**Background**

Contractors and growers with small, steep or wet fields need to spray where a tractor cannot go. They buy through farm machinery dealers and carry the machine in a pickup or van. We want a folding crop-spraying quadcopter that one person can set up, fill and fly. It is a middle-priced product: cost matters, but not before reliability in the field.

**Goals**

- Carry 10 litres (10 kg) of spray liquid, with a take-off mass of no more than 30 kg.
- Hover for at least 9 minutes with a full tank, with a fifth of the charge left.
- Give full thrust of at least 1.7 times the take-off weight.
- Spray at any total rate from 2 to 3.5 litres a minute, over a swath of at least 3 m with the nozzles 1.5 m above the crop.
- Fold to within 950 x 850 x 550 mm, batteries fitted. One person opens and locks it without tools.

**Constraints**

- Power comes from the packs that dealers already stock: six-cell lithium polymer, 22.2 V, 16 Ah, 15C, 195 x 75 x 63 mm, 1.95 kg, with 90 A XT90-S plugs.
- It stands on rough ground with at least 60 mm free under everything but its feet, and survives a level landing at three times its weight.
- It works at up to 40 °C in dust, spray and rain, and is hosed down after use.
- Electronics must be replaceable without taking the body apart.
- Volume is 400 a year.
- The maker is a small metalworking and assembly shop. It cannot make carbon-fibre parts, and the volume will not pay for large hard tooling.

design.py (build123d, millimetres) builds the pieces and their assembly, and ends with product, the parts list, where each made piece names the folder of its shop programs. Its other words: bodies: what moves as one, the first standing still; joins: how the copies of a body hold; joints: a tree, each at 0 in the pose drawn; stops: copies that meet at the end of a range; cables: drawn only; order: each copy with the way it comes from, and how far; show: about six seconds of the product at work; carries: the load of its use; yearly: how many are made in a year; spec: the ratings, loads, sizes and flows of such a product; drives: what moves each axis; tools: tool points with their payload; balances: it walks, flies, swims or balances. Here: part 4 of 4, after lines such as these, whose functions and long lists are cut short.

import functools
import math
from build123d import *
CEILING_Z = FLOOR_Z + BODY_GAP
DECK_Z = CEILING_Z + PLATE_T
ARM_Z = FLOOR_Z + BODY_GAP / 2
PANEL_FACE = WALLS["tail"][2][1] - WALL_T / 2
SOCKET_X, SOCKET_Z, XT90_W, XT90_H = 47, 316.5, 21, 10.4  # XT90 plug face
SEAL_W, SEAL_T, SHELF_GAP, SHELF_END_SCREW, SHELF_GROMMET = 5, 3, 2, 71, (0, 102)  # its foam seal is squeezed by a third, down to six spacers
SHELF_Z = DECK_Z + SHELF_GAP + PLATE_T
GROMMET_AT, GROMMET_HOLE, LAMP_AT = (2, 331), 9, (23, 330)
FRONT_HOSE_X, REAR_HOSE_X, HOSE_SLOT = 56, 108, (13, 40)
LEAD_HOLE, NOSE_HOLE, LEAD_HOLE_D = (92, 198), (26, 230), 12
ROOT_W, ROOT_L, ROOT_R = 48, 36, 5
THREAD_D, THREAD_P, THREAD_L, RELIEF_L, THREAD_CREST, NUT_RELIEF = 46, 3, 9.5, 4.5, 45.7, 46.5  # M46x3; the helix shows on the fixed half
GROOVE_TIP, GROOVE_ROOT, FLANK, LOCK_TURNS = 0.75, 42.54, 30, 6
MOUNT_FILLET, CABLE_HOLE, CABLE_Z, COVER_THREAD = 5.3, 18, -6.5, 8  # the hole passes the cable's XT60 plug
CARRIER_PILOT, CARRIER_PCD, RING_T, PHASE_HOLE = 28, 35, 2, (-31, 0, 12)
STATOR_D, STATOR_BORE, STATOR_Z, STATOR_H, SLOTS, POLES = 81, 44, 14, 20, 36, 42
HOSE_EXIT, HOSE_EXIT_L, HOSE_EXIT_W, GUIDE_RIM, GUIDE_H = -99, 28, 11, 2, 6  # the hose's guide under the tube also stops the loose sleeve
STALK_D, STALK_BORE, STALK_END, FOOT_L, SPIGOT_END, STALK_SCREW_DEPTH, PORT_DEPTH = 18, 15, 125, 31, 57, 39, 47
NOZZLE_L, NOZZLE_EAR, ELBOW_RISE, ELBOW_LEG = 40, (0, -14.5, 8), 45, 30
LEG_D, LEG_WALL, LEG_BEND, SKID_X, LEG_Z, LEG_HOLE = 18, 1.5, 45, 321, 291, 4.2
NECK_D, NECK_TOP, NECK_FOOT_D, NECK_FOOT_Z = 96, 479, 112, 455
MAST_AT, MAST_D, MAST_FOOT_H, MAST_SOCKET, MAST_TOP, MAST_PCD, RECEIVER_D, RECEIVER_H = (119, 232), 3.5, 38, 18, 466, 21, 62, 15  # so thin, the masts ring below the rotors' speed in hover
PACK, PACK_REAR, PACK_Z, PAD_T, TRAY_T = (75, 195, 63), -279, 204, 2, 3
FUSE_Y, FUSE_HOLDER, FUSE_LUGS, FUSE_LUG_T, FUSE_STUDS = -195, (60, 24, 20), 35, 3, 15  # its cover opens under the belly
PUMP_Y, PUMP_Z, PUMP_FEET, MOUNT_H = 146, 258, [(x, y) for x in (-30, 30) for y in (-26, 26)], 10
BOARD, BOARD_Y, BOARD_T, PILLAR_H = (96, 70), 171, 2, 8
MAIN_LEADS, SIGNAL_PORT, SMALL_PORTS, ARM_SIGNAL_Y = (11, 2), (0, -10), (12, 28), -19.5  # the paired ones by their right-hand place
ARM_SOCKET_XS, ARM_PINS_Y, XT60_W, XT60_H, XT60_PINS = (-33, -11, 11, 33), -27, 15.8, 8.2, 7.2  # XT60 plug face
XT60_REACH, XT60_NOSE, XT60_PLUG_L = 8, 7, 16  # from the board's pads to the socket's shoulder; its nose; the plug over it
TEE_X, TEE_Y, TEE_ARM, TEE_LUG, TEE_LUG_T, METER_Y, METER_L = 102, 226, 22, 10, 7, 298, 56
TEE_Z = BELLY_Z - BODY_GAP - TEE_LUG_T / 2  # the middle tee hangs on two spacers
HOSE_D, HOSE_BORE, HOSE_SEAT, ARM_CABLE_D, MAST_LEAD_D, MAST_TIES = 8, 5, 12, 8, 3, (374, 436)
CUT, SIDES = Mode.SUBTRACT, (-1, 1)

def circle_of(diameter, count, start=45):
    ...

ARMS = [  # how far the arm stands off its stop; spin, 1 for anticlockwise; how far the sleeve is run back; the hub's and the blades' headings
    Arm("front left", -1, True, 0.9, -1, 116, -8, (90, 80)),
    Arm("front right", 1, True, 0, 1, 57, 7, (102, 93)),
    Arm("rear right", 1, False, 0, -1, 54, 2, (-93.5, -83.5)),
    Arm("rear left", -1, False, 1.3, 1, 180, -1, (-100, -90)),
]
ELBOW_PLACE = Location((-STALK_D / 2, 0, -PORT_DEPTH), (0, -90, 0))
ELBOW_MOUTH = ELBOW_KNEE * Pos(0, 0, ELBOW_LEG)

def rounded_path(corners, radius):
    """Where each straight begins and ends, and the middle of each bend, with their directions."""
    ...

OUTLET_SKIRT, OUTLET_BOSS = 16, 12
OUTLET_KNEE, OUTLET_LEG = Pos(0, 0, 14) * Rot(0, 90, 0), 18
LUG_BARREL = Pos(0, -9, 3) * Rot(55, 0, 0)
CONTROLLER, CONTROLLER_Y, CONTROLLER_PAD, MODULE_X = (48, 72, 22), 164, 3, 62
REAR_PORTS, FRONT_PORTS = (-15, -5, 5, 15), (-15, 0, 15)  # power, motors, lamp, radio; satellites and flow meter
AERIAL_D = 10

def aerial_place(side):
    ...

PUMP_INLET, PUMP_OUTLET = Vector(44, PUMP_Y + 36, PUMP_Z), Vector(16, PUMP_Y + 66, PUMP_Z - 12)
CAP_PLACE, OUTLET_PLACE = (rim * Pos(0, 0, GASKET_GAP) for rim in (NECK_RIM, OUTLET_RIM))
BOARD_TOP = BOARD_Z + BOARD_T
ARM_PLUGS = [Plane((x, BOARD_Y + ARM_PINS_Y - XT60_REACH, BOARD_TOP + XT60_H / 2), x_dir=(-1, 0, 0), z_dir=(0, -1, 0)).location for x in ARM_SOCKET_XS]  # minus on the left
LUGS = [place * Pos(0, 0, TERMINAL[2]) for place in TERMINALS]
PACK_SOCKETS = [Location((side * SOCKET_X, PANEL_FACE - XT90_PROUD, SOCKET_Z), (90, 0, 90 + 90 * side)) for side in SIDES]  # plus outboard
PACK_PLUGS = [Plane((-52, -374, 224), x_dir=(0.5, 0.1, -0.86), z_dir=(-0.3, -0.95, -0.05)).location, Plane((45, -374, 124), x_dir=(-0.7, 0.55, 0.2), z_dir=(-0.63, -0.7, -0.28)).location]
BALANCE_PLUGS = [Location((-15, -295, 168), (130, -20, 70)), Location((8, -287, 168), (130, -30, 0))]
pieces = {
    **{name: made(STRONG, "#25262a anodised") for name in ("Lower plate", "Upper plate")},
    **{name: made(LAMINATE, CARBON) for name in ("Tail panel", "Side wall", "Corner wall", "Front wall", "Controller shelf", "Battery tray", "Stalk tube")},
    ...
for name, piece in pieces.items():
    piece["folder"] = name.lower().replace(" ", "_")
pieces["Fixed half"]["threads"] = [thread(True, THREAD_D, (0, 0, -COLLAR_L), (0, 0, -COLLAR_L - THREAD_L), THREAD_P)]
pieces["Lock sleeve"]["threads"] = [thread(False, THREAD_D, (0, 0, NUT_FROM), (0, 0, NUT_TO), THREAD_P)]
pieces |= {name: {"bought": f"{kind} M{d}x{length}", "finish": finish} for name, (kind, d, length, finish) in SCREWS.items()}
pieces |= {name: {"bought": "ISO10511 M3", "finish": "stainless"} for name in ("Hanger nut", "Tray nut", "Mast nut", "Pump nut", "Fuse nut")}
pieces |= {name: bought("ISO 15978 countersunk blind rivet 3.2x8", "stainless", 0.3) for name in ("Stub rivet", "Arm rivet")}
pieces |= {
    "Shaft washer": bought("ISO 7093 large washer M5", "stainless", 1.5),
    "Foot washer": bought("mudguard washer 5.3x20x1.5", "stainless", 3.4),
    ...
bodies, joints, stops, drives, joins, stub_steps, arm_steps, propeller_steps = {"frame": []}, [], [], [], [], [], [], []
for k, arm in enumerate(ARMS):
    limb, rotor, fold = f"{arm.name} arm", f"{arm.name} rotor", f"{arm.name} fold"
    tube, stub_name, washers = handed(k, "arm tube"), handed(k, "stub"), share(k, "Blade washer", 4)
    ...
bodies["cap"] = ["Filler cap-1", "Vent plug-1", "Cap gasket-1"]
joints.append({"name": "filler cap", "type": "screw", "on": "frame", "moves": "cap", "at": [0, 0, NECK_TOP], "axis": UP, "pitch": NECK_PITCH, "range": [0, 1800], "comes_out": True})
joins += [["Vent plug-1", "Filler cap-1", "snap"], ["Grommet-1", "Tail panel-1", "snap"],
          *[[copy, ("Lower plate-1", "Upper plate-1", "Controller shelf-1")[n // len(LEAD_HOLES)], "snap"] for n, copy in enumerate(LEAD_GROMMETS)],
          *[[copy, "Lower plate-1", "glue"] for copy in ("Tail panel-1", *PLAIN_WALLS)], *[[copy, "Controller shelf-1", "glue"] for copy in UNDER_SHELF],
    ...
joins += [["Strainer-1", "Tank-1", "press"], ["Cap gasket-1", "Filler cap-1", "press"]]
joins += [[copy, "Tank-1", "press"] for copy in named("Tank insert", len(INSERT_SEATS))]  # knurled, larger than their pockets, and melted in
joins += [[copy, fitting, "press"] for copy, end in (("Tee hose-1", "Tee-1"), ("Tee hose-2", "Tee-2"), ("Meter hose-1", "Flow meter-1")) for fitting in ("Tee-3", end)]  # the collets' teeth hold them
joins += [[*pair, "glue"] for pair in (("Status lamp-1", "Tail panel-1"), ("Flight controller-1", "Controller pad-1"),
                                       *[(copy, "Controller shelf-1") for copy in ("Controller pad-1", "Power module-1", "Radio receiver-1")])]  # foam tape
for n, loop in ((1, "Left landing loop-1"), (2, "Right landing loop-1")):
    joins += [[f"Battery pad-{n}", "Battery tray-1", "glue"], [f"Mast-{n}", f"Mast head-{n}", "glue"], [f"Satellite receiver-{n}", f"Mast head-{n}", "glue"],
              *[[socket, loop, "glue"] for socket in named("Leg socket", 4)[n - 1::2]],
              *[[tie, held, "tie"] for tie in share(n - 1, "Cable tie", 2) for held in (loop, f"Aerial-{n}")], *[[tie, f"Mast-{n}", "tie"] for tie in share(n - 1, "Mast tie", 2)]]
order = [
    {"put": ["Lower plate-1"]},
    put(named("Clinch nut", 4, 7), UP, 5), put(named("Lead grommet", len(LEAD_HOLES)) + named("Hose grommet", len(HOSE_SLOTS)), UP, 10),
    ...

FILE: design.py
# Supply: two like 6S packs in series, 44.4 V (50.4 V charged). The left socket's plus is the rail's plus, the right one's minus its minus; the fuse links the left minus to the right plus.
#   73 A in hover. The flight controller holds it to the XT90s' 90 A, but for bursts of 200 A and 2 s; the slow 175 A fuse passes those even when hot, and opens on a short circuit.
#   Both 8 AWG leads run together along the left rail, so that their fields cancel at the compasses, to ring lugs on the distribution board, which bears 200 A and clamps surges.
#   44.4 V, 18 A each (limited to 50 A): XT60 socket, arm cable (2 x 12 AWG and a signal pair, in a braid that guards it at the fold), speed controller, three 12 AWG phases to the stator.
#   44.4 V, 1.4 A, fused: pump with its own driver. 44.4 V, 0.4 A, fused: power module, by which the controller watches the packs and lands before they are flat.
#   5 V, 3 A from the power module: flight controller, and through its ports the radio receiver, both satellite receivers, flow meter and status lamp.
#   The controller's motor and pump signals reach the arm and pump cables by the board's header. The radio disarms the drives; either plug isolates them.
# Liquid: strainer, outlet elbow, 12 mm hose, pump, flow meter, middle tee, side tees, one 8 mm hose through each arm, stalk, check valve, fan tip:
#   1.8 to 4 L/min at 0.1 to 0.5 MPa, while air enters by the vent plug. The bent hoses stand among the cables
RED, DARK, CLEAR_HOSE = "#e0302c rubber", "black rubber", "clear"
cables = []


def lay(d, finish, *runs):
    """A cable along corners, bent at three and a quarter diameters; each run is a body and its corners."""
    through = []
    for body, corners in runs:
        for point, way in rounded_path([Vector(corner) for corner in corners], 3.25 * d):
            if not through or (point - through[-1][1]).length > 1.5:
                through.append([body, point, way])
    cables.append({"d": d, "finish": finish, "through": through})


def through_fold(arm, height):
    """The corners in the stub and in the arm, on the outside of the fold."""
    lift, outside = Vector(0, 0, height), Plane(arm.moving).x_dir * -1
    return ([arm.face + arm.out * along - arm.inner * out + lift for along, out in ((-arm.ear - ROOT_L - 10, 0), (-60, 3), (-22, 10), (-2, 10))],
            [arm.mouth + arm.along * along + outside * out + lift for along, out in ((2, 10), (14, 10), (45, 4))])


def spot(place, *point):
    return (place * Pos(*point)).position


REAR_PORT, PORT_Z, MODULE_Z = CONTROLLER_Y - CONTROLLER[1] / 2 + 3, SHELF_Z + CONTROLLER_PAD + 9, SHELF_Z + 7
PLUG_END, PLUG_Z, LEAD_Z = ARM_PLUGS[0].position.Y - XT60_PLUG_L, ARM_PLUGS[0].position.Z, CEILING_Z - 5
for arm in ARMS:
    s, limb = arm.side, f"{arm.name} arm"
    stub_run, arm_run = through_fold(arm, -4.5)
    if arm.front:
        start = [(s * 11, PLUG_END, PLUG_Z), (s * 11, 69, ARM_Z - 4.5)]
    else:
        start = [(s * 33, PLUG_END, PLUG_Z), (s * 33, 78, 312), (s * 75, 77, 312), (s * 99, 40, 312), (s * 98, -60, 320)]
    flank = 5 * arm.sense
    lay(ARM_CABLE_D, DARK, ("frame", start + stub_run),
        (limb, arm_run + [spot(arm.motor, *point) for point in ((-200, flank, -3), (-165, flank, 4), (-105, 0, 4), (-62, 0, CABLE_Z), (-38, 0, CABLE_Z), (-20, 0, -10))]))
    for (x, y), pad in zip(circle_of(4.7, 3, 0), ((-14, 0), (-26, 17), (-26, -17))):
        lay(4, DARK, (limb, [spot(arm.motor, *point) for point in ((*pad, -4.5), (PHASE_HOLE[0] + x, y, -2.5), (PHASE_HOLE[0] + x, y, STATOR_Z - 3))]))

    stub_run, arm_run = through_fold(arm, 4.5)
    if arm.front:
        root = stub_run.pop(0)
        start = [(s * TEE_X, TEE_Y - TEE_ARM + 10, TEE_Z), (s * TEE_X, 188, TEE_Z), (s * FRONT_HOSE_X, 168, 276), (s * FRONT_HOSE_X, 124, root.Z),
                 root - arm.out * ((root.X - s * FRONT_HOSE_X) / arm.out.X)]
    else:
        bight = [(-158, 277, 258), (-158, 232, 254)] if s < 0 else [(TEE_X - 6, 275, 204), (TEE_X + 2, 216, 208)]
        start = [(s * TEE_X, TEE_Y + TEE_ARM - 10, TEE_Z), (s * TEE_X, 277, TEE_Z), *bight, (s * 112, 162, 264),
                 (s * REAR_HOSE_X, 105, 294), (s * REAR_HOSE_X, 26, 294), (s * REAR_HOSE_X, -52, 332), (s * 106, -110, 331)]
    elbow = arm.stalk * ELBOW_PLACE * ELBOW_MOUTH
    lay(HOSE_D, CLEAR_HOSE, ("frame", start + stub_run),
        (limb, arm_run + [spot(arm.motor, -200, -flank, 2), spot(arm.motor, -160, -flank / 2, -6), spot(arm.motor, HOSE_EXIT - 17, 0, -6), spot(arm.motor, HOSE_EXIT + 19, 0, -34), spot(elbow, 0, 0, 14), spot(elbow, 0, 0, -10)]))

PLUS, MINUS = -5.5, 5.5  # the poles along an XT90's face
(left_plus, left_minus), (right_plus, right_minus) = [[spot(socket, pole, 0, -21) for pole in (PLUS, MINUS)] for socket in PACK_SOCKETS]
for colour, lug, drop, start, nose in (
        (RED, LUGS[0], 6.5, [left_plus, (left_plus.X, -212, SOCKET_Z + 4)], [(-64, 88, LEAD_Z - 3), (-MAIN_LEADS[0], 118, LEAD_Z - 3)]),
        (DARK, LUGS[1], 0, [right_minus, right_minus + (0, 13, 0), (26, -236, 336), (-48, -216, LEAD_Z)], [(-58, 83, LEAD_Z), (MAIN_LEADS[0], 120, LEAD_Z)])):
    lay(6, colour, ("frame", [*start, (-89, -168, LEAD_Z - drop), (-89, 54, LEAD_Z - drop), *nose, spot(lug * LUG_BARREL, 0, 0, 20), spot(lug * LUG_BARREL, 0, 0, 11)]))
for s, pole in zip(SIDES, (left_minus, right_plus)):
    lay(6, RED, ("frame", [pole, pole + (0, 14, 0), *[(s * FUSE_STUDS, y, SOCKET_Z - 4) for y in (-224, FUSE_Y - FUSE_HOLDER[1] / 2)]]))

PACK_LEADS = [  # plus and minus of each pack, about 160 long: each reaches its socket with room to bend
    ([(-68, PACK_REAR, PACK_Z + 52), (-67, -303, 249), (-54, -286, 208), (-28, -299, 195), (-26, -330, 217)], [(-68, PACK_REAR, PACK_Z + 30), (-69, -298, 228), (-59, -297, 188), (-27, -298, 177), (-21, -329, 206)]),
    ([(68, PACK_REAR, PACK_Z + 52), (76, -297, 259), (90, -320, 244), (100, -348, 170)], [(68, PACK_REAR, PACK_Z + 30), (75, -294, 222), (93, -304, 160), (88, -330, 140)])]
for s, plug_place, leads, balance in zip(SIDES, PACK_PLUGS, PACK_LEADS, BALANCE_PLUGS):
    for pole, colour, corners in zip((PLUS, MINUS), (RED, DARK), leads):
        lay(6, colour, ("frame", [*corners, spot(plug_place, pole, 0, -33), spot(plug_place, pole, 0, -21)]))
    lay(3, DARK, ("frame", [(s * 12, PACK_REAR, PACK_Z + 20), (s * 12, -292, PACK_Z + 20), spot(balance, 0, 0, -14), balance.position]))

    (x, y), (hx, hy), front = MAST_AT, LEAD_HOLE, CONTROLLER_Y + CONTROLLER[1] / 2
    beside = s * (x + (MAST_D + MAST_LEAD_D) / 2 + 0.2)
    lay(MAST_LEAD_D, DARK, ("frame", [(s * x, y + 36, MAST_TOP + 6.5), (s * x, y + 48, MAST_TOP + 8), (s * x, y + 45, MAST_TOP - 14), (beside, y, MAST_TOP - 12), (beside, y, MAST_TIES[0] - 8),
                            (s * 131, 204, 320), (s * 128, 194, 294), (s * (hx - 1), hy + 1, 294), *[(s * u, v, PORT_Z) for u, v in ((hx - 1, hy + 1), (60, front + 18), (FRONT_PORTS[2], front + 16), (FRONT_PORTS[2], front - 3))]]))
    aerial = aerial_place(s) * Pos((LEG_D + AERIAL_D) / 2, 0)
    lay(2, DARK, ("frame", [aerial.position, spot(aerial, 0, 0, -25), (s * 140, 162, 268), (s * (hx + 1.5), hy - 1.5, 272), (s * (hx + 1.5), hy - 1.5, MODULE_Z), (s * 91, 180, MODULE_Z) if s > 0 else (-70, 204, 372),
                            *([(MODULE_X + 16, 180, MODULE_Z)] if s > 0 else [(0, 212, 382), (MODULE_X, 208, MODULE_Z), (MODULE_X, CONTROLLER_Y + 27, MODULE_Z)])]))

signal_way, power_way, lamp_way = [(SHELF_GROMMET[0] + x, SHELF_GROMMET[1] + y) for x, y in ((0, 1.9), (-1.9, -1.5), (1.9, -1.5))]  # sealed in the grommet with silicone
lay(3, DARK, ("frame", [(LAMP_AT[0], PANEL_FACE - 8, GROMMET_AT[1] + 6), (LAMP_AT[0], PANEL_FACE - 19, GROMMET_AT[1] + 6), (GROMMET_AT[0], PANEL_FACE - 19, GROMMET_AT[1]), (GROMMET_AT[0], -262, GROMMET_AT[1]),
               (8, -236, 326), (52, -200, 331), (84, -166, 331), (86, 56, 338), (60, 84, 339), (*lamp_way, 336), (*lamp_way, PORT_Z), (REAR_PORTS[2], 120, PORT_Z), (REAR_PORTS[2], REAR_PORT, PORT_Z)]))
lay(4, "grey rubber", ("frame", [*[(SIGNAL_PORT[0], BOARD_Y + SIGNAL_PORT[1], z) for z in (BOARD_TOP, 332)], (*signal_way, 330), (*signal_way, PORT_Z), (REAR_PORTS[1], 122, PORT_Z), (REAR_PORTS[1], REAR_PORT, PORT_Z)]))
lay(3, RED, ("frame", [*[(-SMALL_PORTS[0], BOARD_Y + SMALL_PORTS[1], z) for z in (BOARD_TOP, 336)], (-23, 172, 336), (-23, 120, 328), (*power_way, 328), (*power_way, PORT_Z),
                       (-MODULE_X, 104, MODULE_Z), (-MODULE_X, CONTROLLER_Y - 27, MODULE_Z)]))
for x in ARM_SOCKET_XS:
    lay(2, "grey rubber", ("frame", [*[(x, BOARD_Y + ARM_SIGNAL_Y, z) for z in (BOARD_TOP, 331)], (x, PLUG_END + 2, 331), (x, PLUG_END + 2, PLUG_Z + XT60_H / 2)]))
for x, port in ((-MODULE_X + 8, REAR_PORTS[0]), (MODULE_X - 8, REAR_PORTS[3])):
    lay(3, DARK, ("frame", [(x, CONTROLLER_Y - 27, MODULE_Z), (x, 114, MODULE_Z), (port, 114, PORT_Z), (port, REAR_PORT, PORT_Z)]))
lay(3, RED, ("frame", [*[(SMALL_PORTS[0], BOARD_Y + SMALL_PORTS[1], z) for z in (BOARD_TOP, 334)], (NOSE_HOLE[0] + 2, NOSE_HOLE[1], 334), (NOSE_HOLE[0] + 2, NOSE_HOLE[1], 278), (16, PUMP_Y + 52, 278)]))
lay(2, DARK, ("frame", [(0, METER_Y - 8, TEE_Z + 7), (0, METER_Y - 16, 290), (NOSE_HOLE[0] - 2, NOSE_HOLE[1], 292), (NOSE_HOLE[0] - 2, NOSE_HOLE[1], PORT_Z), (0, 224, PORT_Z), (0, CONTROLLER_Y + 33, PORT_Z)]))
outlet = OUTLET_PLACE * Pos(0, 0, OUTLET_BOSS) * OUTLET_KNEE * Pos(0, 0, OUTLET_LEG)
lay(12, CLEAR_HOSE, ("frame", [spot(outlet, 0, 0, -10), spot(outlet, 0, 0, 82), (112, 70, 170), (104, PUMP_INLET.Y, 236), PUMP_INLET + (22, 0, 0), PUMP_INLET - (10, 0, 0)]))
lay(HOSE_D, CLEAR_HOSE, ("frame", [PUMP_OUTLET - (0, 10, 0), PUMP_OUTLET + (0, 22, 0), (54, 268, 246), (54, METER_Y + 56, TEE_Z), (0, METER_Y + 56, TEE_Z), (0, METER_Y + 18, TEE_Z)]))

stalk = ARMS[1].stalk
flows = [{"of": "water", "bar": 0, "in": [0, 0, NECK_TOP - 10], "out": spot(outlet, 0, 0, -5), "bore": 4},
         {"of": "water", "bar": 5, "in": spot(stalk * ELBOW_PLACE * ELBOW_MOUTH, 0, 0, -8), "out": spot(stalk, 0, 0, -STALK_END - NOZZLE_L - 15), "bore": 2}]

product = {
    "name": "Folding crop-spraying quadcopter, 10 litres",
    "yearly": 400,
    "pieces": pieces,
    "bodies": bodies,
    "joins": joins,
    "joints": joints,
    "stops": stops,
    "drives": drives,
    "tools": [{"on": "Tank-1", "at": [0, -70, DECK_Z], "payload_kg": 10}],
    "balances": True,
    "cables": cables,
    "order": order,
    "show": [
        {"move": {f"{arm.name} fold": arm.folded for arm in ARMS[2:]}, "seconds": 1},
        {"move": {f"{arm.name} fold": arm.folded for arm in ARMS[:2]}, "seconds": 1},
        {"move": {**{f"{arm.name} lock.slide": arm.sleeve_run - LOCK_TURNS * THREAD_P for arm in ARMS}, **{f"{arm.name} blade {n + 1}": arm.spread[n] for arm in ARMS for n in (0, 1)}}, "seconds": 1},
        {"move": {f"{arm.name} lock.{move}": value for arm in ARMS for move, value in (("slide", arm.sleeve_run), ("turn", 360 * LOCK_TURNS))}, "seconds": 1},
        {"move": {f"{arm.name} rotor": 1440 for arm in ARMS}, "seconds": 2.5, "steady": True},
    ],
    "carries": [{"on": ["Tank-1"], "newtons": 100}],
    "spec": {"grams": 16000, "volts": 44.4, "watts": 3250, "flows": flows},  # the mass is an estimate: 26 kg at take-off, less the liquid
}
